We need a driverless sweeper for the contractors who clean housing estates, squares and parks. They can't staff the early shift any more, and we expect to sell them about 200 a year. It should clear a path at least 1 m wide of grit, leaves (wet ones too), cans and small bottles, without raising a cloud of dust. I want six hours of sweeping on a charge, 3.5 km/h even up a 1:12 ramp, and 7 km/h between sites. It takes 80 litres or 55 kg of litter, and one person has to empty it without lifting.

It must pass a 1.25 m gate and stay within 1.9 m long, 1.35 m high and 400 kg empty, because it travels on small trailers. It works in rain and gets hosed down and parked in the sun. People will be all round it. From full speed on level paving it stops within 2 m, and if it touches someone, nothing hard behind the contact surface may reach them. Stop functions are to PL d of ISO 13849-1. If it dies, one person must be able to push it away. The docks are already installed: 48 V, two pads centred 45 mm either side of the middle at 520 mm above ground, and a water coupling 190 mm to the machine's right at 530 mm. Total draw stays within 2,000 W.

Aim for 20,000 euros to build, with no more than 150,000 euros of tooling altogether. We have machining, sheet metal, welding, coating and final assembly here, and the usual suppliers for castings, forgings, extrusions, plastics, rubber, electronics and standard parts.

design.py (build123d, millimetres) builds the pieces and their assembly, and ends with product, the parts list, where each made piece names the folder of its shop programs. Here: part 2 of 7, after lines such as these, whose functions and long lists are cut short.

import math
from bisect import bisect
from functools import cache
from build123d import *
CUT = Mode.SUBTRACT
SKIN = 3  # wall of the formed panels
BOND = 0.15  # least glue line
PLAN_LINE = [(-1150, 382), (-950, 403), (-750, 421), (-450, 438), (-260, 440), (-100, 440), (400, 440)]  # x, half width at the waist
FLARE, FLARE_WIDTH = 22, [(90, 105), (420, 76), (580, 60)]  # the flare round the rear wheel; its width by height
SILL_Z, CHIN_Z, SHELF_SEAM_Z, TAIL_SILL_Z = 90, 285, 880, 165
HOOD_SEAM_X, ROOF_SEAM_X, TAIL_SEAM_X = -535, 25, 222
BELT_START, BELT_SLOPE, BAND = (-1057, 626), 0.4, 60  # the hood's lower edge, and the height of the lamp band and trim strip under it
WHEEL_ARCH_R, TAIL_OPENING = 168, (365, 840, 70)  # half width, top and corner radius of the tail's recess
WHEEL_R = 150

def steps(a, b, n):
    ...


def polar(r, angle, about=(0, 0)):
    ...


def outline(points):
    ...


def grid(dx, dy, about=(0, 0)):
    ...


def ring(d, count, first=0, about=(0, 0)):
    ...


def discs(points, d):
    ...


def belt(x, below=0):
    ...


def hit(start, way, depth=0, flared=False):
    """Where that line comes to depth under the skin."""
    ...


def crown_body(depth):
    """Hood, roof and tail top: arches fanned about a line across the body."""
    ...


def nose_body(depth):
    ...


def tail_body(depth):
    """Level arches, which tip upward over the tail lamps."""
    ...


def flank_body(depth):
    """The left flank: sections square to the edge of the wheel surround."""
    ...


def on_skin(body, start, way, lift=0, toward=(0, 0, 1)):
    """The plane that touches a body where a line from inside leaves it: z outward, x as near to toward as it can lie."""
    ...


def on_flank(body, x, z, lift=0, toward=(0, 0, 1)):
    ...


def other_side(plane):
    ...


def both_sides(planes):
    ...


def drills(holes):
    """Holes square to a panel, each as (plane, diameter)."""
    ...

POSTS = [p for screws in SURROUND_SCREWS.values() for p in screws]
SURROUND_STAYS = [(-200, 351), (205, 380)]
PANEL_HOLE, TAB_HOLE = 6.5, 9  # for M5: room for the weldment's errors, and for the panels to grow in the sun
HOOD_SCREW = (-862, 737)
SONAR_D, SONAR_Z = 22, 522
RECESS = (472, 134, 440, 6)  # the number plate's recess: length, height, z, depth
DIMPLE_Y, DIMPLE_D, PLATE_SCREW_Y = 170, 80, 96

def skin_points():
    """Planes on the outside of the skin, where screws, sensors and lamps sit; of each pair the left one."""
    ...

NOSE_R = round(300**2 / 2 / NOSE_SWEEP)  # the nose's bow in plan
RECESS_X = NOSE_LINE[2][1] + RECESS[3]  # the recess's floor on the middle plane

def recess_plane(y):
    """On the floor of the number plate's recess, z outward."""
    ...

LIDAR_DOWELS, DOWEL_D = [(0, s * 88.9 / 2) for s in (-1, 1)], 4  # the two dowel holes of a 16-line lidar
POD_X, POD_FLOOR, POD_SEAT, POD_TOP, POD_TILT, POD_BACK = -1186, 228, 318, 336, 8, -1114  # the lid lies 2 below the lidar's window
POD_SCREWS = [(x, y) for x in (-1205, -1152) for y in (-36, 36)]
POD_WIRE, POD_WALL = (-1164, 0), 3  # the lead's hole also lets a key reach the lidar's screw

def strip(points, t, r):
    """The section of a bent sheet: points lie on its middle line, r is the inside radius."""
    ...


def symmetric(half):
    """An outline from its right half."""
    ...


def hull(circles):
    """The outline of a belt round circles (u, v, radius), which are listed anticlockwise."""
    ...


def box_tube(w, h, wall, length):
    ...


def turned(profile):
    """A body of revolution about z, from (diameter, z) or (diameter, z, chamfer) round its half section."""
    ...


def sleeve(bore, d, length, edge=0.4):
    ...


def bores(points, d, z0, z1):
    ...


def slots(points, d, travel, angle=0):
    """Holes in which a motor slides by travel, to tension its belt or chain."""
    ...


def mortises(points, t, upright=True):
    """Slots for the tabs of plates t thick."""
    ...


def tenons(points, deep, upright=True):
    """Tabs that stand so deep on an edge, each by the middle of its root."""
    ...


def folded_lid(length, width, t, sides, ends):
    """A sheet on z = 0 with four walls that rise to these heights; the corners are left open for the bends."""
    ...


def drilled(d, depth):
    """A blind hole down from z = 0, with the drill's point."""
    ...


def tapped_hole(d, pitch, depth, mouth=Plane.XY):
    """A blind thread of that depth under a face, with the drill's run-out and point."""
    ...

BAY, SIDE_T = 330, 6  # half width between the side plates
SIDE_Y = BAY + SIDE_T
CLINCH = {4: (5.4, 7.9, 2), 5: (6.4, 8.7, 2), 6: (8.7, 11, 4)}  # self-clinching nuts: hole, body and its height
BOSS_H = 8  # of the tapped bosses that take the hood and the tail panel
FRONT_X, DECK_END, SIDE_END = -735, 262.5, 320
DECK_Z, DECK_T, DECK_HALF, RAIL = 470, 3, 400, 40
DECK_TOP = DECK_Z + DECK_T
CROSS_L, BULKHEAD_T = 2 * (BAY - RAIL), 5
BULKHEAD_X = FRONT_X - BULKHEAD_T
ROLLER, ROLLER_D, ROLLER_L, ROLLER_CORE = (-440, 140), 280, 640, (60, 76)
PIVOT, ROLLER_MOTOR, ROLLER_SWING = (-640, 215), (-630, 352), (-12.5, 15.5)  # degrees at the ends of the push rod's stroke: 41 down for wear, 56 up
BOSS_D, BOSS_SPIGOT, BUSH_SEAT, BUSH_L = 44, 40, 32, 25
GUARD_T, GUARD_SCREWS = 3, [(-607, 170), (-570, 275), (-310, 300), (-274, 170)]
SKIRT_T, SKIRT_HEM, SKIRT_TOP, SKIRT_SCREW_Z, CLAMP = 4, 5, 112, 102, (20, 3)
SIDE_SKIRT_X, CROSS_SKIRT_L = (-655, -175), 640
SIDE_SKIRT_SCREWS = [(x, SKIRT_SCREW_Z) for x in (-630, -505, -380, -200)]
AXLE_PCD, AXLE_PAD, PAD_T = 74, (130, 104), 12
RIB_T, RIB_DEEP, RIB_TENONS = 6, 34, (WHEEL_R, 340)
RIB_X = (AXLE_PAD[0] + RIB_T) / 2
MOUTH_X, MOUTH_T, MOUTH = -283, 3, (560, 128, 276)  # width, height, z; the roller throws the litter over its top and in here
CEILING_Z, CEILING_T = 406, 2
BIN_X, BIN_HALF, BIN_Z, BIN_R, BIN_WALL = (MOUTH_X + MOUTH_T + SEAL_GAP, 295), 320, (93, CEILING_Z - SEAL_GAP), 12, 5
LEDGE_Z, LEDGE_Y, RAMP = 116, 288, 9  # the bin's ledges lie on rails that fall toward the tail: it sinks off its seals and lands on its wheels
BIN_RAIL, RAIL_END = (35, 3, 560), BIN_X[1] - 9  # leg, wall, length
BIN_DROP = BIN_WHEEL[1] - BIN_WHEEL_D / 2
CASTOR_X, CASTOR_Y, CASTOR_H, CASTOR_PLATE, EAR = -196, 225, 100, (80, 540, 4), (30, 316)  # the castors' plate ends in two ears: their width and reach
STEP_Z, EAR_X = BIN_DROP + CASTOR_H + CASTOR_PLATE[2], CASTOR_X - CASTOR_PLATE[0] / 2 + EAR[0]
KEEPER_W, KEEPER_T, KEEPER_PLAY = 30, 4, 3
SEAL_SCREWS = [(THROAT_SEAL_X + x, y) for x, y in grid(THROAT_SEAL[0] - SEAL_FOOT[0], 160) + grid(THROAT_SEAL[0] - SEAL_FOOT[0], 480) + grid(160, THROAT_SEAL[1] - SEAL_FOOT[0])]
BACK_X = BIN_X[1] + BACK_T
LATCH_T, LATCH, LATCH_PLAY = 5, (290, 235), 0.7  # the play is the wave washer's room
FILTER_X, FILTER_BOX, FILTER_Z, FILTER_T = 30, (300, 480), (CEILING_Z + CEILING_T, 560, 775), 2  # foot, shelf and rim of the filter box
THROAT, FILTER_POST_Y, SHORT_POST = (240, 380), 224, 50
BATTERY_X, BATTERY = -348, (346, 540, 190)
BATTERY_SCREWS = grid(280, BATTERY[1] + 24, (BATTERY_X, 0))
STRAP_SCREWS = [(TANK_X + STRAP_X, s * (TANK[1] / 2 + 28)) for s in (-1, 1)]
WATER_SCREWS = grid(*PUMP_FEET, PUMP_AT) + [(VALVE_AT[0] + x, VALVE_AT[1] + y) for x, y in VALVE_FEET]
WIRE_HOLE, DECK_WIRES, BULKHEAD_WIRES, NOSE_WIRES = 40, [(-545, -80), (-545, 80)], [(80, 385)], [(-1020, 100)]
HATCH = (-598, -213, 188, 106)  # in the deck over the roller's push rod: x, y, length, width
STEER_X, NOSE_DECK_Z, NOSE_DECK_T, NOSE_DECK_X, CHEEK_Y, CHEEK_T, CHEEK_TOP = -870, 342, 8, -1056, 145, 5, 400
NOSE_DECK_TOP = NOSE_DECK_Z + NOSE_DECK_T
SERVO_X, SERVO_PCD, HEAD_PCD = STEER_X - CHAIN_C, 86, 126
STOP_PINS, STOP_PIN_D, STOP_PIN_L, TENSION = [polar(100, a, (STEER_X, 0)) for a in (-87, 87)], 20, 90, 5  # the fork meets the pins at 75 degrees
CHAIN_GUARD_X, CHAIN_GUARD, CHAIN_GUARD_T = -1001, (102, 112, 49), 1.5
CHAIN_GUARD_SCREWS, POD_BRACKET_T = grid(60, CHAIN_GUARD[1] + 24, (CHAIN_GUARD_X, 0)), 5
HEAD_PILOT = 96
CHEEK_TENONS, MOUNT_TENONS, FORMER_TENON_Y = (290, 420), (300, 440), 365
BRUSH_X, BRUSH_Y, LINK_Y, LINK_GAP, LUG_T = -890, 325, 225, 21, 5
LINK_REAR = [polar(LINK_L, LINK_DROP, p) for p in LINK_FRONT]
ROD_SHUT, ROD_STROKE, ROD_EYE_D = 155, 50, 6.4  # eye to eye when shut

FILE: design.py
# A push rod only lifts: its pin runs in a slot. As drawn, new bristles have just met the floor. The rod runs on to its end switch, and the brush then floats.
# At a side brush a spring carries 40 of its 70 N, so that it drags with 4.4 N m at most; a screw under the lower link stops it 6.5 further down, and is backed out as it wears
DOWN_STOP_X, DOWN_STOP_GAP, DOWN_STOP_L, STOP_PAD_Z, STOP_PAD = -814, 3.5, 45, 200, (26, 8)
RELIEF_AT, RELIEF_TOP, RELIEF_LUG_Z = (-912, 262), 470, 500  # the spring's lower eye on the motor plate; its upper eye; the lug that holds that
BRUSH_ROD_OUT, ROLLER_ROD_OUT = 30, 21
BRUSH_SLOT, ROLLER_SLOT = 32, 38
BRUSH_ROD_EYE, BRUSH_ROD_ANGLE = (-880, 372), 55
BRUSH_ROD_BASE = polar(ROD_SHUT + BRUSH_ROD_OUT, BRUSH_ROD_ANGLE, BRUSH_ROD_EYE)
LEVER_Y, LEVER_L, LEVER_ANGLE, LEVER_GAP, ROLLER_ROD_ANGLE = -200, 110, 95, 36, 22
ROLLER_ROD_EYE = polar(LEVER_L, LEVER_ANGLE, PIVOT)
ROLLER_ROD_BASE = polar(ROD_SHUT + ROLLER_ROD_OUT, ROLLER_ROD_ANGLE, ROLLER_ROD_EYE)
POST_D, POST_L, POST_SPIGOT = 16, PLAN_LINE[-1][1] + FLARE - SKIN - SIDE_Y, 8
HANGER_TENON_X = round(ROLLER_ROD_BASE[0]) + 35


def swept(point, r):
    """The room that a circle about a point of the roller's arms needs as they swing; it lies halfway between the arc and its chord."""
    dx, dz = point[0] - PIVOT[0], point[1] - PIVOT[1]
    return hull([(*polar(math.hypot(dx, dz) + 3, math.degrees(math.atan2(dz, dx)) + angle, PIVOT), r) for angle in ROLLER_SWING])


def row(length, count, z):
    return [(s, z) for s in steps(30 - length / 2, length / 2 - 30, count - 1)]


def make_side_plate():
    """The foot of its rear edge is the stop for the bin's axle bar."""
    x, half = ROLLER[0], ROLLER_D / 2 + 10
    with BuildPart() as plate:
        with BuildSketch(Plane.XZ):
            add(outline([(FRONT_X, 225), (-655, 150, 30), (-655, SILL_Z), (x - half, SILL_Z), (x - half, 300, 110), (x + half, 300, 110), (x + half, SILL_Z), (BACK_X, SILL_Z, 6), (BACK_X, TAIL_SILL_Z, 6), (SIDE_END, TAIL_SILL_Z, 10), (SIDE_END, 300, 10), (DECK_END, 400), (DECK_END, DECK_Z - 5), (FRONT_X, DECK_Z - 5)]))
            add(swept(ROLLER_MOTOR, 60), mode=CUT)
            add(discs([PIVOT], BOSS_SPIGOT + 0.2) + discs(GUARD_SCREWS, 6) + discs(SIDE_SKIRT_SCREWS[::3], 11), mode=CUT)
            add(discs(POSTS, POST_SPIGOT + 0.2) + discs(SURROUND_STAYS, PANEL_HOLE) + discs([(0, WHEEL_R)], 30.2), mode=CUT)  # a mandrel through both plates sets the axle pads in line
            add(mortises([(s * RIB_X, z) for s in (-1, 1) for z in RIB_TENONS], RIB_T), mode=CUT)
            with Locations((BACK_X + LATCH_T + 0.3, LATCH[1])):  # the latch comes from below, and the ramp draws the bin against its seal
                add(outline([(-7, -38), (4, -38), (0, -8), (0, 14), (-7, 14)]), mode=CUT)
        extrude(amount=SIDE_T / 2, both=True)
    return plate.part


def make_rail():
    return box_tube(RAIL, RAIL, 2, DECK_END - FRONT_X)


def make_cross_tube():
    return box_tube(RAIL, RAIL, 2, CROSS_L)


def make_front_tube():
    return box_tube(RAIL, RAIL, 2, 2 * BAY)


def make_deck():
    with BuildPart() as deck:
        with BuildSketch(Plane.XY.offset(DECK_Z)):
            add(outline([(FRONT_X, -DECK_HALF, 10), (DECK_END, -DECK_HALF, 30), (DECK_END, DECK_HALF, 30), (FRONT_X, DECK_HALF, 10)]))
            with Locations((FILTER_X, 0)):
                Rectangle(FILTER_BOX[0] + 2 * FILTER_T + 0.4, FILTER_BOX[1] + 2 * FILTER_T + 0.4, mode=CUT)
            with Locations(HATCH[:2]):
                RectangleRounded(*HATCH[2:], 10, mode=CUT)
            add(discs(BATTERY_SCREWS + STRAP_SCREWS, CLINCH[6][0]) + discs(WATER_SCREWS, CLINCH[4][0]) + discs(DECK_WIRES, WIRE_HOLE) + discs(flank_screws(), TAB_HOLE), mode=CUT)
            add(mortises([(x, s * FORMER_TENON_Y) for x in FORMER_X[1:] for s in (-1, 1)], FORMER_T), mode=CUT)
            add(mortises([(HANGER_TENON_X, LEVER_Y + s * (LINK_GAP + LUG_T) / 2) for s in (-1, 1)], LUG_T, upright=False), mode=CUT)
        extrude(amount=DECK_T)
    return deck.part


def make_bulkhead():
    ear = round(BRUSH_ROD_BASE[1]) + 22
    with BuildPart() as plate:
        with BuildSketch(Plane.YZ.offset(BULKHEAD_X)):
            add(symmetric([(SIDE_Y + 6, 225, 6), (SIDE_Y + 6, DECK_Z, 6), (LINK_Y + 30, DECK_Z, 10), (LINK_Y + 30, ear, 8), (LINK_Y - 30, ear, 8), (LINK_Y - 30, DECK_Z, 10)]))
            add(discs(BULKHEAD_WIRES, WIRE_HOLE), mode=CUT)
            add(mortises([(s * (CHEEK_Y + CHEEK_T / 2), z) for s in (-1, 1) for z in CHEEK_TENONS], CHEEK_T), mode=CUT)
            add(mortises([(s * LINK_Y + k * (LINK_GAP + LUG_T) / 2, z) for s in (-1, 1) for k in (-1, 1) for z in MOUNT_TENONS], LUG_T), mode=CUT)
        extrude(amount=BULKHEAD_T)
    return plate.part


def make_nose_cheek():
    with BuildPart() as cheek:
        with BuildSketch(Plane.XZ):
            add(outline([(NOSE_DECK_X, 288), (-900, 288), (BULKHEAD_X, 245), (BULKHEAD_X, 460), (-870, CHEEK_TOP), (NOSE_DECK_X, CHEEK_TOP)]))
            add(tenons([(BULKHEAD_X, z) for z in CHEEK_TENONS], BULKHEAD_T - 0.5))
        extrude(amount=CHEEK_T / 2, both=True)
    return cheek.part


def make_nose_deck():
    with BuildPart() as deck:
        with BuildSketch(Plane.XY.offset(NOSE_DECK_Z)):
            add(outline([(NOSE_DECK_X, -CHEEK_Y), (BULKHEAD_X, -CHEEK_Y), (BULKHEAD_X, CHEEK_Y), (NOSE_DECK_X, CHEEK_Y)]))
            add(discs([(STEER_X, 0)], HEAD_PILOT + 0.4) + discs(ring(HEAD_PCD, 4, 0, (STEER_X, 0)), 8) + discs(STOP_PINS, STOP_PIN_D + 0.3) + discs(CHAIN_GUARD_SCREWS, 5), mode=CUT)
            add(slots([(SERVO_X, 0)], 50.4, TENSION) + slots(ring(SERVO_PCD, 4, 45, (SERVO_X, 0)), 7, TENSION) + discs(NOSE_WIRES, WIRE_HOLE), mode=CUT)
        extrude(amount=NOSE_DECK_T)
    return deck.part


def make_stop_pin():
    return turned([(0, 0), (STOP_PIN_D, 0, 1), (STOP_PIN_D, STOP_PIN_L, 1), (0, STOP_PIN_L)])


def hat(length, width, height, t, holes, d):
    """A channel on two flanges, which lie on z = 0."""
    half = width / 2
    with BuildPart() as part:
        with BuildSketch(Plane.YZ):
            add(strip([(-half - 21, t / 2), (-half, t / 2), (-half, height), (half, height), (half, t / 2), (half + 21, t / 2)], t, t))
        extrude(amount=length / 2, both=True)
        add(bores(holes, d, 0, t), mode=CUT)
    return part.part


def make_chain_guard():
    return hat(*CHAIN_GUARD, CHAIN_GUARD_T, [(x - CHAIN_GUARD_X, y) for x, y in CHAIN_GUARD_SCREWS], 5.5)


def make_pod_bracket():
    t = POD_BRACKET_T
    with BuildPart() as bracket:
        with BuildSketch(Plane.XZ):
            add(strip([(NOSE_DECK_X - t / 2, NOSE_DECK_TOP + 8), (NOSE_DECK_X - t / 2, POD_FLOOR - t / 2), (POD_X - 30, POD_FLOOR - t / 2)], t, t))
        extrude(amount=48, both=True)
        add(bores(POD_SCREWS, 4.8, POD_FLOOR - t, POD_FLOOR) + bores([POD_WIRE], 30, POD_FLOOR - t, POD_FLOOR), mode=CUT)
    return bracket.part


def make_brush_mount():
    (x, z), (length, t) = BRUSH_ROD_BASE, STOP_PAD
    horn = [(DOWN_STOP_X + length / 2 + 4, STOP_PAD_Z - 3, 8), (DOWN_STOP_X - length / 2, STOP_PAD_Z - 3, 3), (DOWN_STOP_X - length / 2, STOP_PAD_Z + t + 5, 4)]
    with BuildPart() as lug:
        with BuildSketch(Plane.XZ):
            add(outline([(BULKHEAD_X, 230), *horn, (-782, 246, 14), (-782, 362, 14), (-756, 400, 30), (-756, z - 14, 5), (x - 12, z - 5, 6), (x - 12, z + 16, 10), (BULKHEAD_X, z + 16)]))
            add(tenons([(BULKHEAD_X, z) for z in MOUNT_TENONS], BULKHEAD_T - 0.5))
            add(discs(LINK_REAR, 12.2) + discs([BRUSH_ROD_BASE], 6.2), mode=CUT)
        extrude(amount=LUG_T / 2, both=True)
    return lug.part


def make_stop_pad():
    with BuildPart() as pad:
        with BuildSketch():
            Rectangle(STOP_PAD[0], LINK_GAP)
            Circle(4, mode=CUT)
        extrude(amount=STOP_PAD[1])
    return pad.part


def holed_lug(root, width, hole, t):
    """Its hole is the origin, and its welded edge lies root toward -x."""
    with BuildPart() as lug:
        with BuildSketch():
            add(outline([(-root, -width / 2), (width / 2, -width / 2, width / 4), (width / 2, width / 2, width / 4), (-root, width / 2)]))
            Circle(hole / 2, mode=CUT)
        extrude(amount=t)
    return lug.part


def make_rod_hanger():
    x, z = ROLLER_ROD_BASE
    with BuildPart() as lug:
        with BuildSketch(Plane.XZ):
            add(outline([(x - 9, z - 13, 8), (x + 16, z - 13, 8), (x + 75, DECK_Z), (x - 9, DECK_Z)]))
            add(tenons([(HANGER_TENON_X, DECK_Z)], DECK_T - 0.5, upright=False))
            add(discs([ROLLER_ROD_BASE], 6.2), mode=CUT)
        extrude(amount=LUG_T / 2, both=True)
    return lug.part


TUNNEL_X, TUNNEL_T = -602, 2


def make_tunnel():
    x = TUNNEL_X + TUNNEL_T / 2
    with BuildPart() as tunnel:
        with BuildSketch(Plane.XZ):
            add(strip([(x, SILL_Z), (x, 250), (-520, 346), (MOUTH_X, 346)], TUNNEL_T, 3))
        extrude(amount=BAY, both=True)
        with BuildSketch(Plane.YZ.offset(TUNNEL_X)):
            add(discs(row(CROSS_SKIRT_L, 4, SKIRT_SCREW_Z), CLINCH[5][0]))
        extrude(amount=TUNNEL_T, mode=CUT)
    return tunnel.part


def make_mouth_plate():
    with BuildPart() as plate:
        with BuildSketch(Plane.YZ.offset(MOUTH_X)):
            add(symmetric([(BAY, SILL_Z), (BAY, CEILING_Z)]))
            with Locations((0, MOUTH[2])):
                RectangleRounded(*MOUTH[:2], 20, mode=CUT)
            add(discs(row(CROSS_SKIRT_L, 4, SKIRT_SCREW_Z), CLINCH[5][0]), mode=CUT)
        extrude(amount=MOUTH_T)
    return plate.part


def make_bin_ceiling():
    """It closes the bin, and ties the side plates together over the rear axle."""
    with BuildPart() as plate:
        with BuildSketch(Plane.XY.offset(CEILING_Z)):
            add(outline([(MOUTH_X, -BAY), (DECK_END, -BAY), (DECK_END, BAY), (MOUTH_X, BAY)]))
            with Locations((FILTER_X, 0)):
                RectangleRounded(*THROAT, 20, mode=CUT)
            add(discs(SEAL_SCREWS, CLINCH[5][0]), mode=CUT)
        extrude(amount=CEILING_T)
    return plate.part


def ledge(x, above=0):
    """A point on the line of the bin's rails, or so far square above it."""
    return (x, LEDGE_Z + (BIN_X[1] - x) * math.tan(math.radians(RAMP)) + above / math.cos(math.radians(RAMP)))


def make_bin_rail():
    leg, wall, length = BIN_RAIL
    with BuildPart() as rail:
        with BuildSketch():
            add(outline([(0, 0), (leg, 0), (leg, wall), (wall, wall), (wall, leg), (0, leg)]))
        extrude(amount=length)
    return rail.part


def make_bin_keeper():
    """An ear of the bin runs under it, so that the bin can't tip before its wheels are down. Its rear end is turned up as a lead-in."""
    slope = math.tan(math.radians(RAMP))
    z, end = STEP_Z + KEEPER_PLAY + KEEPER_T / 2, EAR_X + BIN_DROP / slope
    with BuildPart() as keeper:
        with BuildSketch(Plane.XZ):
            add(strip([(EAR_X - EAR[0], z + EAR[0] * slope), (end, z - BIN_DROP), polar(45, 20, (end, z - BIN_DROP))], KEEPER_T, KEEPER_T))
        extrude(amount=KEEPER_W / 2, both=True)
    return keeper.part


def make_axle_pad():
    with BuildPart() as pad:
        with BuildSketch():
            RectangleRounded(*AXLE_PAD, 12)
            add(discs(ring(AXLE_PCD, 4, 45), 10) + discs([(0, 0)], 30.2), mode=CUT)
        extrude(amount=PAD_T)
    return pad.part


def make_axle_rib():
    """One on each side of an axle pad takes the wheel's moment up to the deck. Drawn for the right side."""
    out = SIDE_Y + RIB_DEEP
    with BuildPart() as rib:
        with BuildSketch(Plane.YZ):
            add(outline([(SIDE_Y, SILL_Z + 6), (SIDE_Y + 14, SILL_Z + 6, 6), (out, WHEEL_R, 30), (out, 315, 60), (DECK_HALF - 6, 400, 60), (DECK_HALF - 6, DECK_Z), (SIDE_Y, DECK_Z)]))
            add(tenons([(SIDE_Y, z) for z in RIB_TENONS], SIDE_T - 1))
        extrude(amount=RIB_T / 2, both=True)
    return rib.part


def make_pivot_boss(seat=BUSH_SEAT):
    """Its shoulder lies on the side plate. Both seats are bored in line after welding."""
    shoulder = BUSH_L - (ARM_FACE - 0.5 - SIDE_Y)
    lead = 0.5 + (BUSH_SEAT - seat) / 2
    return turned([(seat, 0, lead), (BOSS_SPIGOT, 0, 0.5), (BOSS_SPIGOT, shoulder), (BOSS_D, shoulder), (BOSS_D, BUSH_L, 0.5), (seat, BUSH_L, lead)])


BIN_SWITCH, BIN_SWITCH_D, SWITCH_LUG_X, SWITCH_LUG_T = (-SIDE_Y - 10, 112), 12, 274, 3  # y and z; it looks at the bin's axle bar from 2 behind the bar's stop


def make_switch_lug():
    y, z = BIN_SWITCH
    with BuildPart() as lug:
        with BuildSketch(Plane.YZ.offset(SWITCH_LUG_X)):
            add(outline([(-SIDE_Y, z - 16), (y - 10, z - 16, 6), (y - 10, z + 16, 6), (-SIDE_Y, z + 16)]))
            add(discs([BIN_SWITCH], BIN_SWITCH_D + 0.5), mode=CUT)
        extrude(amount=SWITCH_LUG_T)
    return lug.part


def post(length):
    with BuildPart() as part:
        add(turned([(0, 0), (POST_D, 0, 0.5), (POST_D, length, 0.5), (0, length)]))
        add(tapped_hole(5, 0.8, 12, Plane.XY.offset(length)), mode=CUT)
    return part.part


def make_panel_post():
    with BuildPart() as part:
        add(post(POST_L))
        add(turned([(0, 1 - SIDE_T), (POST_SPIGOT, 1 - SIDE_T, 0.5), (POST_SPIGOT, 0), (0, 0)]))
    return part.part


def make_surround_stay():
    """Its foot is bonded to the wheel surround, and a screw from the bin's bay holds its other end."""
    return post(POST_L - BOND)


def make_short_post():
    return post(SHORT_POST)


def door_post_length():
    seat = skin_points()["roller door"][1].offset(-SKIN)
    return math.floor((abs(seat.origin.Y) - SIDE_Y - GUARD_T - POST_D / 2 * math.hypot(seat.z_dir.X, seat.z_dir.Z)) / abs(seat.z_dir.Y) * 10) / 10


def make_door_post():
    return post(door_post_length())


# ================================================================ upper frame
FORMER_T, FORMER_PITCH, FORMER_BAND, FORMER_GAP = 3, 373, 48, 30
FORMER_X = [HOOD_SEAM_X + k * FORMER_PITCH for k in (-1, 0, 1, 2)]
STRINGER, STRINGERS = 20, [(0, 350, 655), (1, 120, 960), (2, 60, 958)]  # bay, y, z
TAB_W, TAB_OUT = 30, 32
PAD_D, PAD_H = 30, 6
STRAP = (46, 18, 5, 9)  # length, width, thickness, hole from its end
FLANK_HANGER_X, FLARE_HANGER, FOOT_Z, FOOT_H, HANGER_REACH, FINGER_PAD_Z = (-718, -495), (-394, 12), 353, 40, 40, 660  # the hanger on the flare: its x and its lean
NOSE_FORMER_T = 3
TRAY_Z, TRAY_T, TRAY_HALF = 692, 2, 372
TAIL_POSTS = [(s * 345, 740) for s in (-1, 1)]
TAIL_SCREWS = [(s * 250, DECK_Z - RAIL / 2) for s in (-1, 1)]


def seated(body, plane, reach_out):
    """A plane on the inside of a panel, moved in until a flat foot with corners at reach_out clears the panel."""
    face = body.faces().filter_by(GeomType.BSPLINE).sort_by(SortBy.AREA)[-1]
    gaps = [min((plane.to_local_coords(p).Z for p, _ in face.find_intersection_points(Axis(plane.from_local_coords((u, v, -20)), plane.z_dir))), key=abs) for u, v in reach_out]
    return plane.offset(min(gaps))


@cache
def pad_seats():
    """Faces of the bonded pads, by panel: (former, plane), the left ones."""
    flank, crown, nose, tail = (body(SKIN) for body in (flank_body, crown_body, nose_body, tail_body))
    a, b, c, d = FORMER_X
    side = lambda body, x, z: (body, on_flank(body, x, z))
    top = lambda body, x, y: (body, on_skin(body, (x, -y, 900), (0, 0, 1), toward=(1, 0, 0)))
    found = {
        "flank": [(0, side(flank, HOOD_SCREW[0], 600)), (0, side(flank, a + TAB_OUT, 492)), (1, side(flank, b + TAB_OUT, 752)), (2, side(flank, c - TAB_OUT, 828)), (3, side(flank, d - TAB_OUT, 828))],
        "hood": [(1, top(crown, b - TAB_OUT, 130))],  # these two are studs, which slide into open slots
        "roof": [(1, top(crown, b + TAB_OUT, 215)), (2, top(crown, c + TAB_OUT, 200))],
        "tail top": [(3, top(crown, d - TAB_OUT, 120)), (2, side(crown, c + TAB_OUT, 897))],
        "tail cap": [(3, top(tail, d + TAB_OUT + 8, 200)), (3, side(tail, d + TAB_OUT, 700))],
        "nose": [(None, (nose, on_skin(nose, (-900, -272, RECESS[2]), (-1, 0, 0))))],
    }
    return {name: [(k, seated(body, plane, ring(PAD_D, 6) + [(0, 0)]).offset(-BOND)) for k, (body, plane) in seats] for name, seats in found.items()}


@cache
def strap_seats():
    """Faces of the straps that are bonded behind the seams, the left ones: under the doors' screws, then under the trim strip."""
    length, width, _, end = STRAP
    corners = [(u, v) for u in (-end, 0, length / 3, length - end) for v in (-width / 2, 0, width / 2)]
    screws = []
    for plane in (*skin_points()["door"], skin_points()["roller door"][0]):  # each lies on the chord of the skin's curve
        near, far = (seated(flank_body(SKIN), plane, [(u, 0)]).origin + plane.x_dir * u for u in (-end, length - end))
        screws.append(Plane(plane.origin, x_dir=far - near, z_dir=(far - near).cross(plane.y_dir)))
    seams = [on_flank(flank_body(SKIN), *belt(x, BAND), toward=(-BELT_SLOPE, 0, 1)) for x in (-810, -600, -400)]
    laps = [plane.shift_origin(plane.origin - plane.x_dir * (length / 2 - end)) for plane in seams]
    return [seated(flank_body(SKIN), plane.offset(-SKIN), corners).offset(-0.03) for plane in screws] + [seated(crown_body(SKIN), seated(flank_body(SKIN), plane, corners), corners).offset(-0.05) for plane in laps]


@cache
def finger_seat():
    """The face of the long pad that ties the flank's narrow end, behind the door, to the tail former."""
    length, width, _, end = STRAP
    plane = on_flank(flank_body(SKIN), FORMER_X[3] - TAB_OUT, FINGER_PAD_Z, toward=(1, 0, 0))
    near, far = (seated(flank_body(SKIN), plane, [(u, 0)]).origin + plane.x_dir * u for u in (-end, length - end))
    chord = Plane(plane.origin, x_dir=far - near, z_dir=(far - near).cross(plane.y_dir))
    return seated(flank_body(SKIN), chord, grid(length, width, (length / 2 - end, 0))).offset(-0.03)


@cache
def hanger_seats():
    """For each hanger of the left flank: the plane of its screw hole under the deck, with x outward, and the slope of its leg."""
    found = []
    for x, lean in (*[(x, 0) for x in FLANK_HANGER_X], FLARE_HANGER):
        plane, slope = on_flank(flank_body(SKIN), x, FOOT_Z), math.tan(math.radians(lean))
        out = Vector(plane.z_dir.X, plane.z_dir.Y).normalized()
        plane = Plane(plane.origin, x_dir=Vector(0, 0, 1) - out * slope, z_dir=out + Vector(0, 0, slope))
        leg = seated(flank_body(SKIN), plane, [*grid(FOOT_H, TAB_W), (0, 0)]).offset(-0.05 - FORMER_T / 2)
        hole = leg.origin - out * (HANGER_REACH + slope * (DECK_Z - FORMER_T / 2 - leg.origin.Z))
        found.append((Plane((hole.X, hole.Y, DECK_Z), x_dir=out), slope))
    return found


def flank_screws():
    return [(p.origin.X, p.origin.Y) for p in both_sides([plane for plane, _ in hanger_seats()])]


def hanger(slope):
    """Its foot is bonded behind the flank's strip under the door, and its head is screwed under the deck."""
    t, drop = FORMER_T, DECK_Z - FOOT_Z + FOOT_H / 2
    with BuildPart() as part:
        with BuildSketch(Plane.XZ):
            add(strip([(-12, -t / 2), (HANGER_REACH, -t / 2), (HANGER_REACH + slope * (drop - t / 2), -drop)], t, t))
        extrude(amount=TAB_W / 2, both=True)
        add(bores([(0, 0)], CLINCH[5][0], -t, 0), mode=CUT)
    return part.part


def make_flank_hanger():
    return hanger(0)


def make_flare_hanger():
    return hanger(hanger_seats()[-1][1])


def door_screw_seats():
    """On the doors, each square to its strap or post."""
    points = skin_points()
    on_straps = [Plane(p.origin + p.z_dir * 5 * p.z_dir.cross(strap.z_dir).length, x_dir=strap.x_dir, z_dir=strap.z_dir) for p, strap in zip([*points["door"], points["roller door"][0]], strap_seats())]
    return on_straps + points["roller door"][1:]


def tab(middle, seat, hole, slot=False, t=FORMER_T):
    """A tab bent from a plate (its middle plane) so that its outer face lies in seat."""
    n, across = seat.z_dir, middle.z_dir
    along = n.cross(across).normalized()
    out = across.cross(along) * math.copysign(1, across.cross(along).dot(n))
    centre = seat.origin - n * t / 2
    run = along.cross(n)
    corner = centre + run * ((middle.origin - centre).dot(across) / run.dot(across))
    section = Plane(corner, x_dir=out, z_dir=along)
    tip = section.to_local_coords(centre + (centre - corner).normalized() * 13)
    with BuildPart() as part:
        with BuildSketch(section):
            add(strip([(-48, 0), (0, 0), (tip.X, tip.Y)], t, t))
        extrude(amount=TAB_W / 2, both=True)
        add(drills([(seat, hole)]), mode=CUT)
        if slot:
            with BuildSketch(Plane(seat.origin, x_dir=centre - corner, z_dir=n)):
                add(outline([(0, -hole / 2), (7, -hole / 2), (14, -hole), (14, hole), (7, hole / 2), (0, hole / 2)]))
            extrude(amount=2 * t, both=True, mode=CUT)
    return part.part


def hood_seat():
    return seated(crown_body(SKIN), skin_points()["hood"][0].offset(-SKIN), ring(POST_D, 6))


def make_screw_boss():
    return turned([(5, -BOSS_H), (POST_D, -BOSS_H, 0.5), (POST_D, 0, 0.5), (5, 0)])


def former_edge(x, depth, low):
    """The right half of a former's edge, (y, z), depth under the skin."""
    crown = hit((x, 0, 600), (0, 0, 1)).Z
    rays = [((x, 0, 660), (0, 1, 0)), ((x, 0, crown - 170), (0, 1, 0)), ((x, 190, crown - 190), (0, 1, 1.3)), ((x, 0, 600), (0, 0, 1))]
    points = [(round(p.Y), round(p.Z)) for p in (hit(*ray, depth) for ray in rays)]
    return [(min(points[0][0] + 4, DECK_HALF - 4), low), points[0], (*points[1], 60), (*points[2], 60), points[3]]


def former(k):
    x = FORMER_X[k]
    middle = Plane.YZ.offset(x)
    outer, inner = former_edge(x, FORMER_GAP, DECK_TOP), former_edge(x, FORMER_GAP + FORMER_BAND, DECK_TOP + 110)
    seats = [(seat.offset(-PAD_H), TAB_HOLE, name == "hood") for name, pads in pad_seats().items() for at, seat in pads if at == k]
    if k == 3:
        seats.append((finger_seat().offset(-PAD_H), TAB_HOLE, False))
    with BuildPart() as part:
        with BuildSketch(middle):
            add(symmetric(outer))
            if k:
                add(symmetric([(BAY - 26, DECK_TOP), *inner]), mode=CUT)
                add(tenons([(s * FORMER_TENON_Y, DECK_TOP) for s in (-1, 1)], DECK_T - 0.5, upright=False))
            else:  # the front one is a closed ring on two legs
                add(symmetric([(inner[0][0], DECK_TOP + 40, 20), *inner[1:]]), mode=CUT)
                for side in (-1, 1):
                    add(outline([(side * (CHEEK_Y + y), z) for y, z in ((-20, CHEEK_TOP), (CHEEK_T, CHEEK_TOP), (CHEEK_T, CHEEK_TOP - 40), (25, CHEEK_TOP - 40), (40, DECK_TOP), (-50, DECK_TOP))]))
                seats.append((hood_seat().offset(-BOSS_H), 5.5, False))
        extrude(amount=FORMER_T / 2, both=True)
        for seat, *hole in seats:
            add([tab(middle, seat, *hole), tab(middle, other_side(seat), *hole)])
    return part.part


def make_hood_former():
    return former(0)


def make_front_former():
    return former(1)


def make_middle_former():
    return former(2)


def make_tail_former():
    return former(3)


def plate_tab():
    return recess_plane(-PLATE_SCREW_Y).offset(-SKIN - 0.25)


def make_nose_former():
    middle = Plane.XY.offset(CHEEK_TOP + NOSE_FORMER_T / 2)
    with BuildPart() as part:
        with BuildSketch(middle):
            add(outline([(-1076, -110), (-1040, -300, 10), (-965, -300, 20), (-945, -120), (-945, 120), (-965, 300, 20), (-1040, 300, 10), (-1076, 110)]))
            with Locations((SERVO_X, 0)):
                RectangleRounded(92, 150, 8, mode=CUT)
        extrude(amount=NOSE_FORMER_T / 2, both=True)
        for seat, hole in ((pad_seats()["nose"][0][1].offset(-PAD_H), TAB_HOLE), (plate_tab(), CLINCH[5][0])):
            add([tab(middle, seat, hole), tab(middle, other_side(seat), hole)])
    return part.part


def make_stringer():
    return box_tube(STRINGER, STRINGER, 1.5, FORMER_PITCH - FORMER_T)


def make_bond_pad():
    with BuildPart() as pad:
        with BuildSketch():
            Circle(PAD_D / 2)
            Circle(2.5, mode=CUT)
        extrude(amount=-PAD_H)
    return pad.part


STUD_NECK, STUD_HEAD, STUD_PLAY = 7, (18, 3), 0.5


def make_hood_stud():
    (head, high), neck = STUD_HEAD, -PAD_H - FORMER_T - STUD_PLAY
    return turned([(0, neck - high), (head, neck - high, 0.5), (head, neck), (STUD_NECK, neck), (STUD_NECK, -PAD_H), (PAD_D, -PAD_H), (PAD_D, 0, 0.5), (0, 0)])


STOP_BRACKET_T, STOP_BRACKET_X = 2, (-20, 16)


def make_stop_bracket():
    """The stop button's nut holds it under the roof, and its legs stand on two stringers."""
    seat, (_, y, z), t = skin_points()["stop"][0].offset(-SKIN - BOND), STRINGERS[2], STOP_BRACKET_T
    half = [(19, -t / 2), (y, -16), (y, -90)]
    with BuildPart() as bracket:
        with BuildSketch(Plane(seat.from_local_coords((STOP_BRACKET_X[0], 0)), x_dir=seat.y_dir, z_dir=seat.x_dir)):
            add(strip([(-u, v) for u, v in half[::-1]] + half, t, t))
        extrude(amount=STOP_BRACKET_X[1] - STOP_BRACKET_X[0])
        split(bisect_by=Plane.XY.offset(z + STRINGER / 2))
        add(drills([(seat, 22.5)]), mode=CUT)
    return bracket.part


def tapped_strap(t):
    length, width, _, end = STRAP
    with BuildPart() as strap:
        with BuildSketch():
            with Locations((length / 2 - end, 0)):
                RectangleRounded(length, width, 4)
            Circle(2.5, mode=CUT)
        extrude(amount=-t)
    return strap.part


def make_seam_strap():
    return tapped_strap(STRAP[2])


def make_finger_pad():
    return tapped_strap(PAD_H)


NUMBER_PLATE = (224, 84, 1.5)


def make_number_plate():
    length, height, t = NUMBER_PLATE
    centre = (RECESS_X + NOSE_R, 0)
    half = math.degrees(length / 2 / NOSE_R)
    with BuildPart() as plate:
        with BuildSketch(Plane.XY.offset(RECESS[2])):
            with BuildLine():
                inner, outer = (CenterArc(centre, r, 180 - half, 2 * half) for r in (NOSE_R, NOSE_R + t))
                Line(inner @ 0, outer @ 0)
                Line(inner @ 1, outer @ 1)
            make_face()
        extrude(amount=height / 2, both=True)
        add(drills([(recess_plane(s * PLATE_SCREW_Y), 5.5) for s in (-1, 1)]), mode=CUT)
    return plate.part

# units on the electronics tray: base length and width, height, and where each stands
UNITS = {
    "Motor driver": ((165, 115, 52), [(-440, -270), (-440, -140)]),
    "Small driver": ((130, 68, 36), [(-440, -30), (-440, 50), (-440, 130)]),
    "Navigation unit": ((130, 100, 34), [(-440, 250)]),
    "Contactor": ((70, 60, 66), [(-300, -285)]),
    "Main fuse": ((80, 40, 34), [(-215, -285)]),
    "Fuse block": ((80, 40, 30), [(-215, -345)]),
    "Minus bar": ((64, 36, 20), [(-292, -345)]),
    "Safety controller": ((130, 56, 50), [(-440, 338)]),
    "Converter": ((165, 90, 45), [(-257, -175)]),
    "Computer": ((165, 220, 68), [(-257, 205)]),
    "Brake chopper": ((150, 40, 36), [(-440, -350)]),
    "Sonar monitor": ((130, 46, 34), [(-257, 344)]),
    "Tilt sensor": ((90, 30, 30), [(-440, 182)]),
}
BOARD_AT, BOARD, BOARD_HOLES, BOARD_LIFT = (-257, -15), (150, 100, 1.6), (140, 90), 6
SOCKET_IN, SOCKET_H = 8, 9  # the headers stand upright: how far inside the board's edge, and how high
SOCKETS = {  # the board's front (-1) or rear edge, and y
    "CAN": (-1, 32.5), "left rod": (-1, 19.5), "right rod": (-1, 6.5), "roller rod": (-1, -6.5), "pump": (-1, -19.5), "shaker": (-1, -32.5),
    "12 V": (1, -32.5), "safety": (1, -19.5), "level": (1, -6.5), "valve": (1, 6.5), "lamps": (1, 26),
}
COVER, COVER_T, COVER_SCREWS = (178, 120, 96), 1.5, grid(100, 144, BOARD_AT)
# The leads are plugged in from above, rise 25 from their plugs, bend over and are pressed into a slit rubber comb on each end wall. The cover comes down last, and closes the slits.
LEAD_Z, LEAD_D, LEAD_SLIT, LEAD_SEAL, LEAD_WALL = 78, 6, 3, (56, 90, 3), (72, 2)  # the comb's lower and upper edge and its thickness; the wall's height and thickness
TRAY_HOLE, TRAY_WIRES = 26, [(BATTERY_X, -345), (-335, -237)]


def unit_screws():
    return [p for (length, width, _), places in UNITS.values() for at in places for p in grid(length - 12, width - 14, at)[::3]]


def make_tray():
    x0, x1 = FORMER_X[1] + FORMER_T / 2 + TRAY_T / 2, FORMER_X[2] - FORMER_T / 2 - TRAY_T / 2
    with BuildPart() as tray:
        with BuildSketch(Plane.XZ):
            add(strip([(x0, TRAY_Z - 22), (x0, TRAY_Z - TRAY_T / 2), (x1, TRAY_Z - TRAY_T / 2), (x1, TRAY_Z - 22)], TRAY_T, TRAY_T))
        extrude(amount=TRAY_HALF, both=True)
        with BuildSketch(Plane.XY.offset(TRAY_Z)):
            add(discs(unit_screws() + COVER_SCREWS, CLINCH[4][0]) + discs(grid(*BOARD_HOLES, BOARD_AT), 4.2) + discs(TRAY_WIRES, TRAY_HOLE))
        extrude(amount=-TRAY_T, mode=CUT)
    return tray.part


def make_control_board():
    with BuildPart() as board:
        with BuildSketch():
            Rectangle(*BOARD[:2])
            add(discs(grid(*BOARD_HOLES), 3.2), mode=CUT)
        extrude(amount=BOARD[2])
    return board.part


def make_board_cover():
    (length, width, height), t = COVER, COVER_T
    with BuildPart() as cover:
        add(hat(length - 3 * t - 1, width, height, t, [(x - BOARD_AT[0], y - BOARD_AT[1]) for x, y in COVER_SCREWS], 4.5))
        with BuildSketch(Plane.XZ):
            add(strip([(-length / 2, LEAD_Z + 4.5), (-length / 2, height), (length / 2, height), (length / 2, LEAD_Z + 4.5)], t, t))
        extrude(amount=width / 2 - 1.5 * t - 0.5, both=True)
    return cover.part


def comb_edge():
    (low, top, _), half, r = LEAD_SEAL, COVER[1] / 2 - 1, LEAD_D / 2
    notch = [(r, top), (LEAD_SLIT / 2, top - r), (LEAD_SLIT / 2, LEAD_Z + 1.5 * r), (r, LEAD_Z + r / 2), (r, LEAD_Z - r, r - 0.5)]
    places = sorted((y for end, y in SOCKETS.values() if end < 0), reverse=True)
    return [(-half, low, 1), (half, low, 1), (half, top, 1), *[(y + s * u, *rest) for y in places for s in (1, -1) for u, *rest in notch[::s]], (-half, top, 1)]


def make_lead_seal():
    with BuildPart() as seal:
        with BuildSketch():
            add(outline(comb_edge()))
        extrude(amount=LEAD_SEAL[2])
    return seal.part


def make_lead_wall():
    with BuildPart() as wall:
        with BuildSketch():
            add(symmetric([(COVER[1] / 2 - 1.5, 0), (COVER[1] / 2 - 1.5, LEAD_WALL[0], 3)]))
        extrude(amount=LEAD_WALL[1])
    return wall.part


TAIL_T, SCREEN, SCREEN_Z, CHARGE_Z, CHARGE_Y, ISOLATOR = 2, (380, 160, 14), 675, 520, 45, (-190, 530)
FILLER = (-ISOLATOR[0], ISOLATOR[1])  # the water hose plugs in here
SCREEN_SCREWS, CHARGE_SCREWS = grid(350, 130, (0, SCREEN_Z)), [(-95, CHARGE_Z), (95, CHARGE_Z)]
REAR_SONARS, DOCK_EYE = [(s * 135, 492) for s in (-1, 1)], (0, 575)  # they look straight back
DUCT, DUCT_Z, DUCT_T = (300, 96, 49.5), 816, 1.5  # width, height and depth of the box between the fan and the vents


def make_tail_panel():
    half, x = TAIL_OPENING[0] - 4, DECK_END + TAIL_T / 2
    with BuildPart() as panel:
        with BuildSketch(Plane.XY.offset(CEILING_Z + CEILING_T)):
            add(strip([(308, -half), (x, -half), (x, half), (308, half)], TAIL_T, TAIL_T))
        extrude(amount=365)
        with BuildSketch(Plane.YZ.offset(DECK_END)):
            add(symmetric([(half - 6, 700), (half - 6, 830, 30), (half - 60, 880, 30)]))
        extrude(amount=TAIL_T)
        with BuildSketch(Plane.YZ.offset(DECK_END)):
            add(discs(TAIL_POSTS + TAIL_SCREWS + CHARGE_SCREWS, 5.5) + discs(SCREEN_SCREWS, 4.5) + discs([ISOLATOR, FILLER], 22.5) + discs([*REAR_SONARS, DOCK_EYE], SONAR_D))
            add(discs([(0, SCREEN_Z)], 26) + discs([(-CHARGE_Y, CHARGE_Z), (CHARGE_Y, CHARGE_Z)], CONTACT_HOLE))
            with Locations((0, DUCT_Z)):
                with GridLocations(144, 13, 2, 6):
                    SlotOverall(130, 7)  # the air's way out
        extrude(amount=TAIL_T, mode=CUT)
    return panel.part


def make_fan_duct():
    """z runs from the fan to the tail panel, and x to the right."""
    width, height, depth = DUCT
    with BuildPart() as duct:
        add(folded_lid(width, height, DUCT_T, depth, depth))
        with Locations((sum(FAN_OUTLET) / 2, FILTER_Z[2] + FILTER_T + FAN_H / 2 - DUCT_Z)):
            Box(FAN_OUTLET[1] - FAN_OUTLET[0] + 2, FAN_H + 2, 3 * DUCT_T, mode=CUT)
    return duct.part


CHARGE_BLOCK, CONTACT, CONTACT_SLEEVE = (220, 70, 12), (60, 44, 8), 12  # the terminal screw clamps only metal: a copper sleeve passes the block
CONTACT_DOWEL_Y, CONTACT_DOWEL_IN, CONTACT_DOWEL_HOLE = 20, 4, 3.9  # a dowel, pressed into the block, keeps each contact from turning
CONTACT_SLEEVE_L, CONTACT_HOLE, CONTACT_LUG = 25, 26, (26, 1)  # the sleeve stands 11 proud of the tail panel's inside, in an insulating bush; the cable lug's reach and thickness


def make_contact_bush():
    """z runs inward from the tail panel's inside. The flange covers the steel as far as the lug reaches."""
    bore, flange, top = CONTACT_SLEEVE + 0.2, 2 * CONTACT_LUG[0], CONTACT_SLEEVE_L - CHARGE_BLOCK[2] - TAIL_T - 0.2
    return turned([(bore, -TAIL_T), (CONTACT_HOLE - 0.3, -TAIL_T, 0.5), (CONTACT_HOLE - 0.3, 0), (flange, 0), (flange, 2), (18, 2), (18, top), (bore, top)])


def make_contact_lug():
    reach, t = CONTACT_LUG
    with BuildPart() as lug:
        with BuildSketch():
            add(hull([(0, 0, 7), (reach - 10, 0, 3)]))
            Circle(3.2, mode=CUT)
        extrude(amount=t)
        with BuildSketch(Plane.YZ.offset(reach)):
            with Locations((0, 3)):
                Circle(3.5)
        extrude(amount=-13)
    return lug.part


def make_charge_block():
    with BuildPart() as block:
        with BuildSketch():
            RectangleRounded(*CHARGE_BLOCK[:2], 10)
            add(discs([(y, 0) for y, _ in CHARGE_SCREWS], 5.5) + discs([(-CHARGE_Y, 0), (CHARGE_Y, 0)], CONTACT_SLEEVE + 0.2), mode=CUT)
        extrude(amount=CHARGE_BLOCK[2])
        with Locations(*[(s * CHARGE_Y + CONTACT_DOWEL_Y, 0, CHARGE_BLOCK[2]) for s in (-1, 1)]):
            add(drilled(CONTACT_DOWEL_HOLE, 10 - CONTACT_DOWEL_IN), mode=CUT)
    return block.part


def make_charge_contact():
    with BuildPart() as contact:
        with BuildSketch():
            RectangleRounded(*CONTACT[:2], 4)
            Circle(3, mode=CUT)
        extrude(amount=CONTACT[2])
        with Locations(Pos(CONTACT_DOWEL_Y, 0) * Rot(180, 0, 0)):
            add(drilled(DOWEL_D + 0.2, CONTACT_DOWEL_IN + 0.5), mode=CUT)
    return contact.part


# ================================================================ bumper
BUMPER_R, BUMPER_CENTRE, BUMPER_HALF, BUMPER_Z, BUMPER_TUBE = 700, -572, 31, 168, 25
# The bumper slides straight back on two sprung rods. It gives 40 and its edge 12 more, and then it still stands ahead of the lidar's pod.
BUMPER_STROKE = 40
HANGER_X, HANGER_L, HANGER_T, HANGER_Z, HANGER_ARCH = -890, 190, 4, (146, 330), (140, 188)  # the arch lets a driver reach the wheel's bolts
ARM_Y, ARM_TUBE, ARM_WALL, ARM_MITRE = 178, (30, 25), 2, 15
ARM_END = HANGER_X - (HANGER_L + HANGER_T) / 2 - BUMPER_STROKE
ARM_L = round(ARM_END - BUMPER_CENTRE + math.sqrt((BUMPER_R - BUMPER_TUBE / 2) ** 2 - ARM_Y**2) - 0.2, 1)
GUIDE_D, GUIDE_L, GUIDE_IN_ARM, GUIDE_SCREWS, ARM_HOLE = 20, 320, 80, (25, 65), 8.5  # the arms' wide holes let the rods find their bushes before the screws are tightened
GUIDE_Z = BUMPER_Z + ARM_TUBE[1] / 2 - ARM_WALL - GUIDE_D / 2
GUIDE_BUSH_D, GUIDE_BUSH_FLANGE, SEAT_D, SEAT_L, SEAT_PIN_D = 23, 1.5, 32, 14, 5
BUSH_FACE = (HANGER_L - HANGER_T) / 2 - GUIDE_BUSH_FLANGE  # from the hanger's middle
SPRING_X, SPRING_D, SPRING_WIRE, SPRING_FREE, SPRING_COILS = (HANGER_X - BUSH_FACE + SEAT_L, HANGER_X + BUSH_FACE), 26, 2, 220, 20
SEAT_X = SPRING_X[0] - SEAT_L / 2
WHEEL_GUARD_X, WHEEL_GUARD_Z, WHEEL_GUARD_T, WHEEL_GUARD_LEG = -885, (104, 210), 2, 56  # its lower edge clears the lifted brushes
WHEEL_GUARD_BOLTS = [(x, 198) for x in (-870, -842)]


def bowed(section, half):
    with BuildPart() as bar:
        with BuildSketch(Plane.XZ.rotated((0, 0, 180 - half))):
            add(section)
        revolve(axis=Axis.Z, revolution_arc=2 * half)
    return bar.part


def make_bumper_bar():
    with BuildSketch() as section:
        with Locations((BUMPER_R, 0)):
            RectangleRounded(BUMPER_TUBE, BUMPER_TUBE, 3)
            RectangleRounded(BUMPER_TUBE - 4, BUMPER_TUBE - 4, 1, mode=CUT)
    return bowed(section.sketch, BUMPER_HALF)


def make_safety_edge():
    r = BUMPER_R + BUMPER_TUBE / 2 + BOND
    return bowed(outline([(r, -17), (r + 23, -17, 13), (r + 23, 17, 13), (r, 17)]) - Face(Wire.make_circle(6, Plane((r + 12, 0, 0)))), BUMPER_HALF + 0.3)


def make_bumper_arm():
    with BuildPart() as arm:
        add(box_tube(*ARM_TUBE, ARM_WALL, ARM_L + 10))
        with Locations(*[(0, 0, z) for z in GUIDE_SCREWS]):
            Cylinder(ARM_HOLE / 2, 2 * ARM_TUBE[1], rotation=(90, 0, 0), mode=CUT)
        split(bisect_by=Plane((0, 0, ARM_L), z_dir=(math.tan(math.radians(ARM_MITRE)), 0, 1)), keep=Keep.BOTTOM)
    return arm.part


def make_bumper_hanger():
    """A channel on the nose cheek, whose two flanges carry a guide rod. Drawn for the right side, about its middle."""
    (low, high), (wide, top), y, tip = HANGER_Z, HANGER_ARCH, CHEEK_Y + CHEEK_T + HANGER_T / 2, ARM_Y + GUIDE_D
    with BuildPart() as channel:
        with BuildSketch(Plane.XY.offset(low)):
            add(strip([(-HANGER_L / 2, tip), (-HANGER_L / 2, y), (HANGER_L / 2, y), (HANGER_L / 2, tip)], HANGER_T, HANGER_T))
        extrude(amount=high - low)
        with BuildSketch(Plane.XZ.offset(-y)):
            add(symmetric([(wide / 2, low), (wide / 2, top, 8)]))
            add(discs([(s * (x - HANGER_X), z) for x, z in WHEEL_GUARD_BOLTS for s in (-1, 1)], 7))
        extrude(amount=HANGER_T, both=True, mode=CUT)
        with BuildSketch(Plane.YZ):
            add(discs([(ARM_Y, GUIDE_Z)], GUIDE_BUSH_D))
        extrude(amount=HANGER_L, both=True, mode=CUT)
    return channel.part


def make_guide_rod():
    """z runs rearward from the end of the bumper's arm."""
    end = GUIDE_L - GUIDE_IN_ARM
    with BuildPart() as rod:
        add(turned([(0, -GUIDE_IN_ARM), (GUIDE_D, -GUIDE_IN_ARM, 1), (GUIDE_D, end, 1), (0, end)]))
        for z, d in ((SEAT_X - ARM_END, SEAT_PIN_D), *[(-z, 6) for z in GUIDE_SCREWS]):
            with Locations((0, 0, z)):
                Cylinder(d / 2, 2 * GUIDE_D, rotation=(90, 0, 0), mode=CUT)
    return rod.part


def make_guide_bush():
    bore, d = GUIDE_D + 0.2, GUIDE_BUSH_D + BUSH_TIGHT
    return turned([(bore, -HANGER_T), (d, -HANGER_T, 0.4), (d, 0), (30, 0), (30, GUIDE_BUSH_FLANGE), (bore, GUIDE_BUSH_FLANGE, 0.4)])


def make_spring_seat():
    with BuildPart() as seat:
        add(sleeve(GUIDE_D + 0.1, SEAT_D, SEAT_L))
        with Locations((0, 0, SEAT_L / 2)):
            Cylinder(SEAT_PIN_D / 2, 2 * SEAT_D, rotation=(90, 0, 0), mode=CUT)
    return seat.part


def make_wheel_guard():
    """A rolled band round the front of the steered wheel; its straight ends lie between the bumper's hangers."""
    r, (low, high) = CHEEK_Y + CHEEK_T, WHEEL_GUARD_Z
    with BuildPart() as guard:
        with BuildSketch(Plane.XY.offset(low)):
            with Locations((WHEEL_GUARD_X + r, 0)):
                SlotCenterToCenter(2 * r, 2 * r)
                SlotCenterToCenter(2 * r, 2 * (r - WHEEL_GUARD_T), mode=CUT)
        extrude(amount=high - low)
        split(bisect_by=Plane.YZ.offset(WHEEL_GUARD_X + WHEEL_GUARD_LEG), keep=Keep.BOTTOM)
        with BuildSketch(Plane.XZ):
            add(discs(WHEEL_GUARD_BOLTS, CLINCH[6][0]))
        extrude(amount=r, both=True, mode=CUT)
    return guard.part


def make_bumper_spring():
    return washer(SPRING_D - 2 * SPRING_WIRE, SPRING_D, SPRING_X[1] - SPRING_X[0])


# ================================================================ rear wheels; z runs outward from the axle pad's face
AXLE_Y = SIDE_Y + PAD_T
TIGHT, BUSH_TIGHT = 0.02, 0.04  # of a bearing's outer ring and of a sintered bush in its seat
HUB_SEATS, HUB_FACE, HUB_PCD, RIM_T = (28, 71), 86, 98, 4  # where each 6205 begins; the face that the rim bolts to
TYRE_W, TYRE_MIDDLE, RIM_D = 100, 80, 200


def make_stub_axle():
    with BuildPart() as axle:
        add(turned([(0, -5), (30, -5, 0.5), (30, 0), (98, 0, 0.5), (98, 10, 0.5), (32, 10), (32, HUB_SEATS[0], 0.5), (25, HUB_SEATS[0]), (25, HUB_FACE - 1, 0.5), (17.6, HUB_FACE - 1), (17.6, HUB_FACE + 2), (20, HUB_FACE + 2), (20, HUB_FACE + 16, 1.2), (0, HUB_FACE + 16)]))
        add(bores(ring(AXLE_PCD, 4, 45), 11, 0, 10), mode=CUT)
    return axle.part


def make_wheel_hub():
    (a, b), seat = HUB_SEATS, 52 - TIGHT
    with BuildPart() as hub:
        add(turned([(seat, a - 4, 0.5), (66, a - 4, 1), (66, HUB_FACE - 12), (118, HUB_FACE - 12, 0.5), (118, HUB_FACE, 0.5), (62, HUB_FACE), (62, HUB_FACE + 8, 0.5), (seat, HUB_FACE + 8, 0.5), (seat, b), (46, b), (46, a + 15), (seat, a + 15)]))
        add(bores(ring(HUB_PCD, 6), 8, HUB_FACE - 12, HUB_FACE), mode=CUT)
    return hub.part


def make_hub_spacer():
    return sleeve(25.2, 32, HUB_SEATS[1] - HUB_SEATS[0] - 15)


def make_hub_cap():
    return turned([(44, -6), (52.07, -6, 0.5), (52.07, 0), (62, 0, 0.3), (62, 15, 3), (24, 15), (20, 18), (0, 18), (0, 12), (44, 12)])


def tyre(d, width, bore):
    r = d / 2
    with BuildPart() as part:
        with BuildSketch(Plane.XZ):
            add(outline([(bore / 2, -width / 2 + 4), (bore / 2 + 10, -width / 2, 10), (r, -width / 2, 14), (r, width / 2, 14), (bore / 2 + 10, width / 2, 10), (bore / 2, width / 2 - 4)]))
            with Locations((r, -width / 6), (r, width / 6)):
                Rectangle(6, 4, mode=CUT)
        revolve(axis=Axis.Z)
    return part.part


def make_rear_tyre():
    return tyre(2 * WHEEL_R, TYRE_W, RIM_D)


def make_rear_rim():
    face, edge = HUB_FACE - TYRE_MIDDLE, TYRE_W / 2 - 4
    with BuildPart() as rim:
        well = [(RIM_D - 10, edge), (RIM_D - 13, edge - 9, 2), (RIM_D - 30, edge - 11, 3), (RIM_D - 38, face + RIM_T + 6)]  # the stepped wall of each half
        add(turned([(62.3, face), (RIM_D - 38, face), *[(d, -z, *r) for d, z, *r in well[-2::-1]], (RIM_D, -edge), (RIM_D, edge), *well, (RIM_D - 50, face + RIM_T), (62.3, face + RIM_T)]))
        add(bores(ring(HUB_PCD, 6), 9, 0, 40), mode=CUT)
    return rim.part


# ================================================================ taper roller bearing 32010
TAPER_BORE = 50  # bore
TAPER_OD = 80  # outside diameter
TAPER_T = 20  # width in all, back to back
TAPER_B = 20  # width of the inner ring
TAPER_CW = 15.5  # width of the outer ring
TAPER_RI = 1  # inner ring: corner radius at the back, smallest
TAPER_RO = 1.0  # outer ring: corner radius at the back, smallest
TAPER_ROLLER = 7  # roller diameter, middle
TAPER_N = 22  # rollers
TAPER_ANGLE = 15.5  # outer raceway from the axis
TAPER_LEAN = 14  # roller axis from the shaft's axis
TAPER_APEX = -121.6  # height where the cones meet
TAPER_S = 135  # from there to the roller's middle


def make_taper_outer_ring():
    slope = math.tan(math.radians(TAPER_ANGLE))
    with BuildPart() as ring:
        Cylinder(TAPER_OD / 2, TAPER_CW, align=(Align.CENTER, Align.CENTER, Align.MIN))
        fillet(ring.edges().filter_by(GeomType.CIRCLE).sort_by(Axis.Z)[0], TAPER_RO)
        Cone(0.04 - TAPER_APEX * slope, 0.04 + (TAPER_CW - TAPER_APEX) * slope, TAPER_CW, align=(Align.CENTER, Align.CENTER, Align.MIN), mode=Mode.SUBTRACT)
    return ring.part


def make_taper_inner_ring():
    half = math.radians(TAPER_ANGLE - TAPER_LEAN)  # the roller's own taper
    slope = math.tan(math.radians(TAPER_LEAN) - half)
    long = 0.68 * TAPER_B
    low, high = TAPER_T - 0.87 * TAPER_B, TAPER_T - 0.19 * TAPER_B  # the raceway lies between two ribs
    r_low, r_high = (low - TAPER_APEX) * slope + 0.05, (high - TAPER_APEX) * slope + 0.05
    cage = (TAPER_BORE + TAPER_OD) / 4 + 0.2 * TAPER_ROLLER
    flare = 0.41 * TAPER_B * math.tan(math.radians(TAPER_LEAN))
    with BuildPart() as ring:
        with Locations((0, 0, (low + high) / 2)):
            Cone(cage - flare, cage + flare, 0.82 * TAPER_B)
            Cone(cage - flare - 0.12 * TAPER_ROLLER, cage + flare - 0.12 * TAPER_ROLLER, 0.82 * TAPER_B, mode=Mode.SUBTRACT)
        with Locations(*[Rot(0, 0, 360 * k / TAPER_N) * Pos(0, 0, TAPER_APEX) * Rot(0, TAPER_LEAN, 0) * Pos(0, 0, TAPER_S) for k in range(TAPER_N)]):
            Cone((TAPER_S - long / 2) * math.tan(half), (TAPER_S + long / 2) * math.tan(half), long)
        with BuildSketch(Plane.XZ):
            Polygon((TAPER_BORE / 2, TAPER_T - TAPER_B), (r_low + 0.12 * TAPER_ROLLER, TAPER_T - TAPER_B), (r_low + 0.12 * TAPER_ROLLER, low), (r_low, low), (r_high, high),
                    (r_high + 0.35 * TAPER_ROLLER, high), (r_high + 0.35 * TAPER_ROLLER, TAPER_T), (TAPER_BORE / 2, TAPER_T), align=None)
        revolve(axis=Axis.Z)
        fillet(ring.edges().filter_by(GeomType.CIRCLE).group_by(Axis.Z)[-1].sort_by(SortBy.RADIUS)[0], TAPER_RI)
    return ring.part
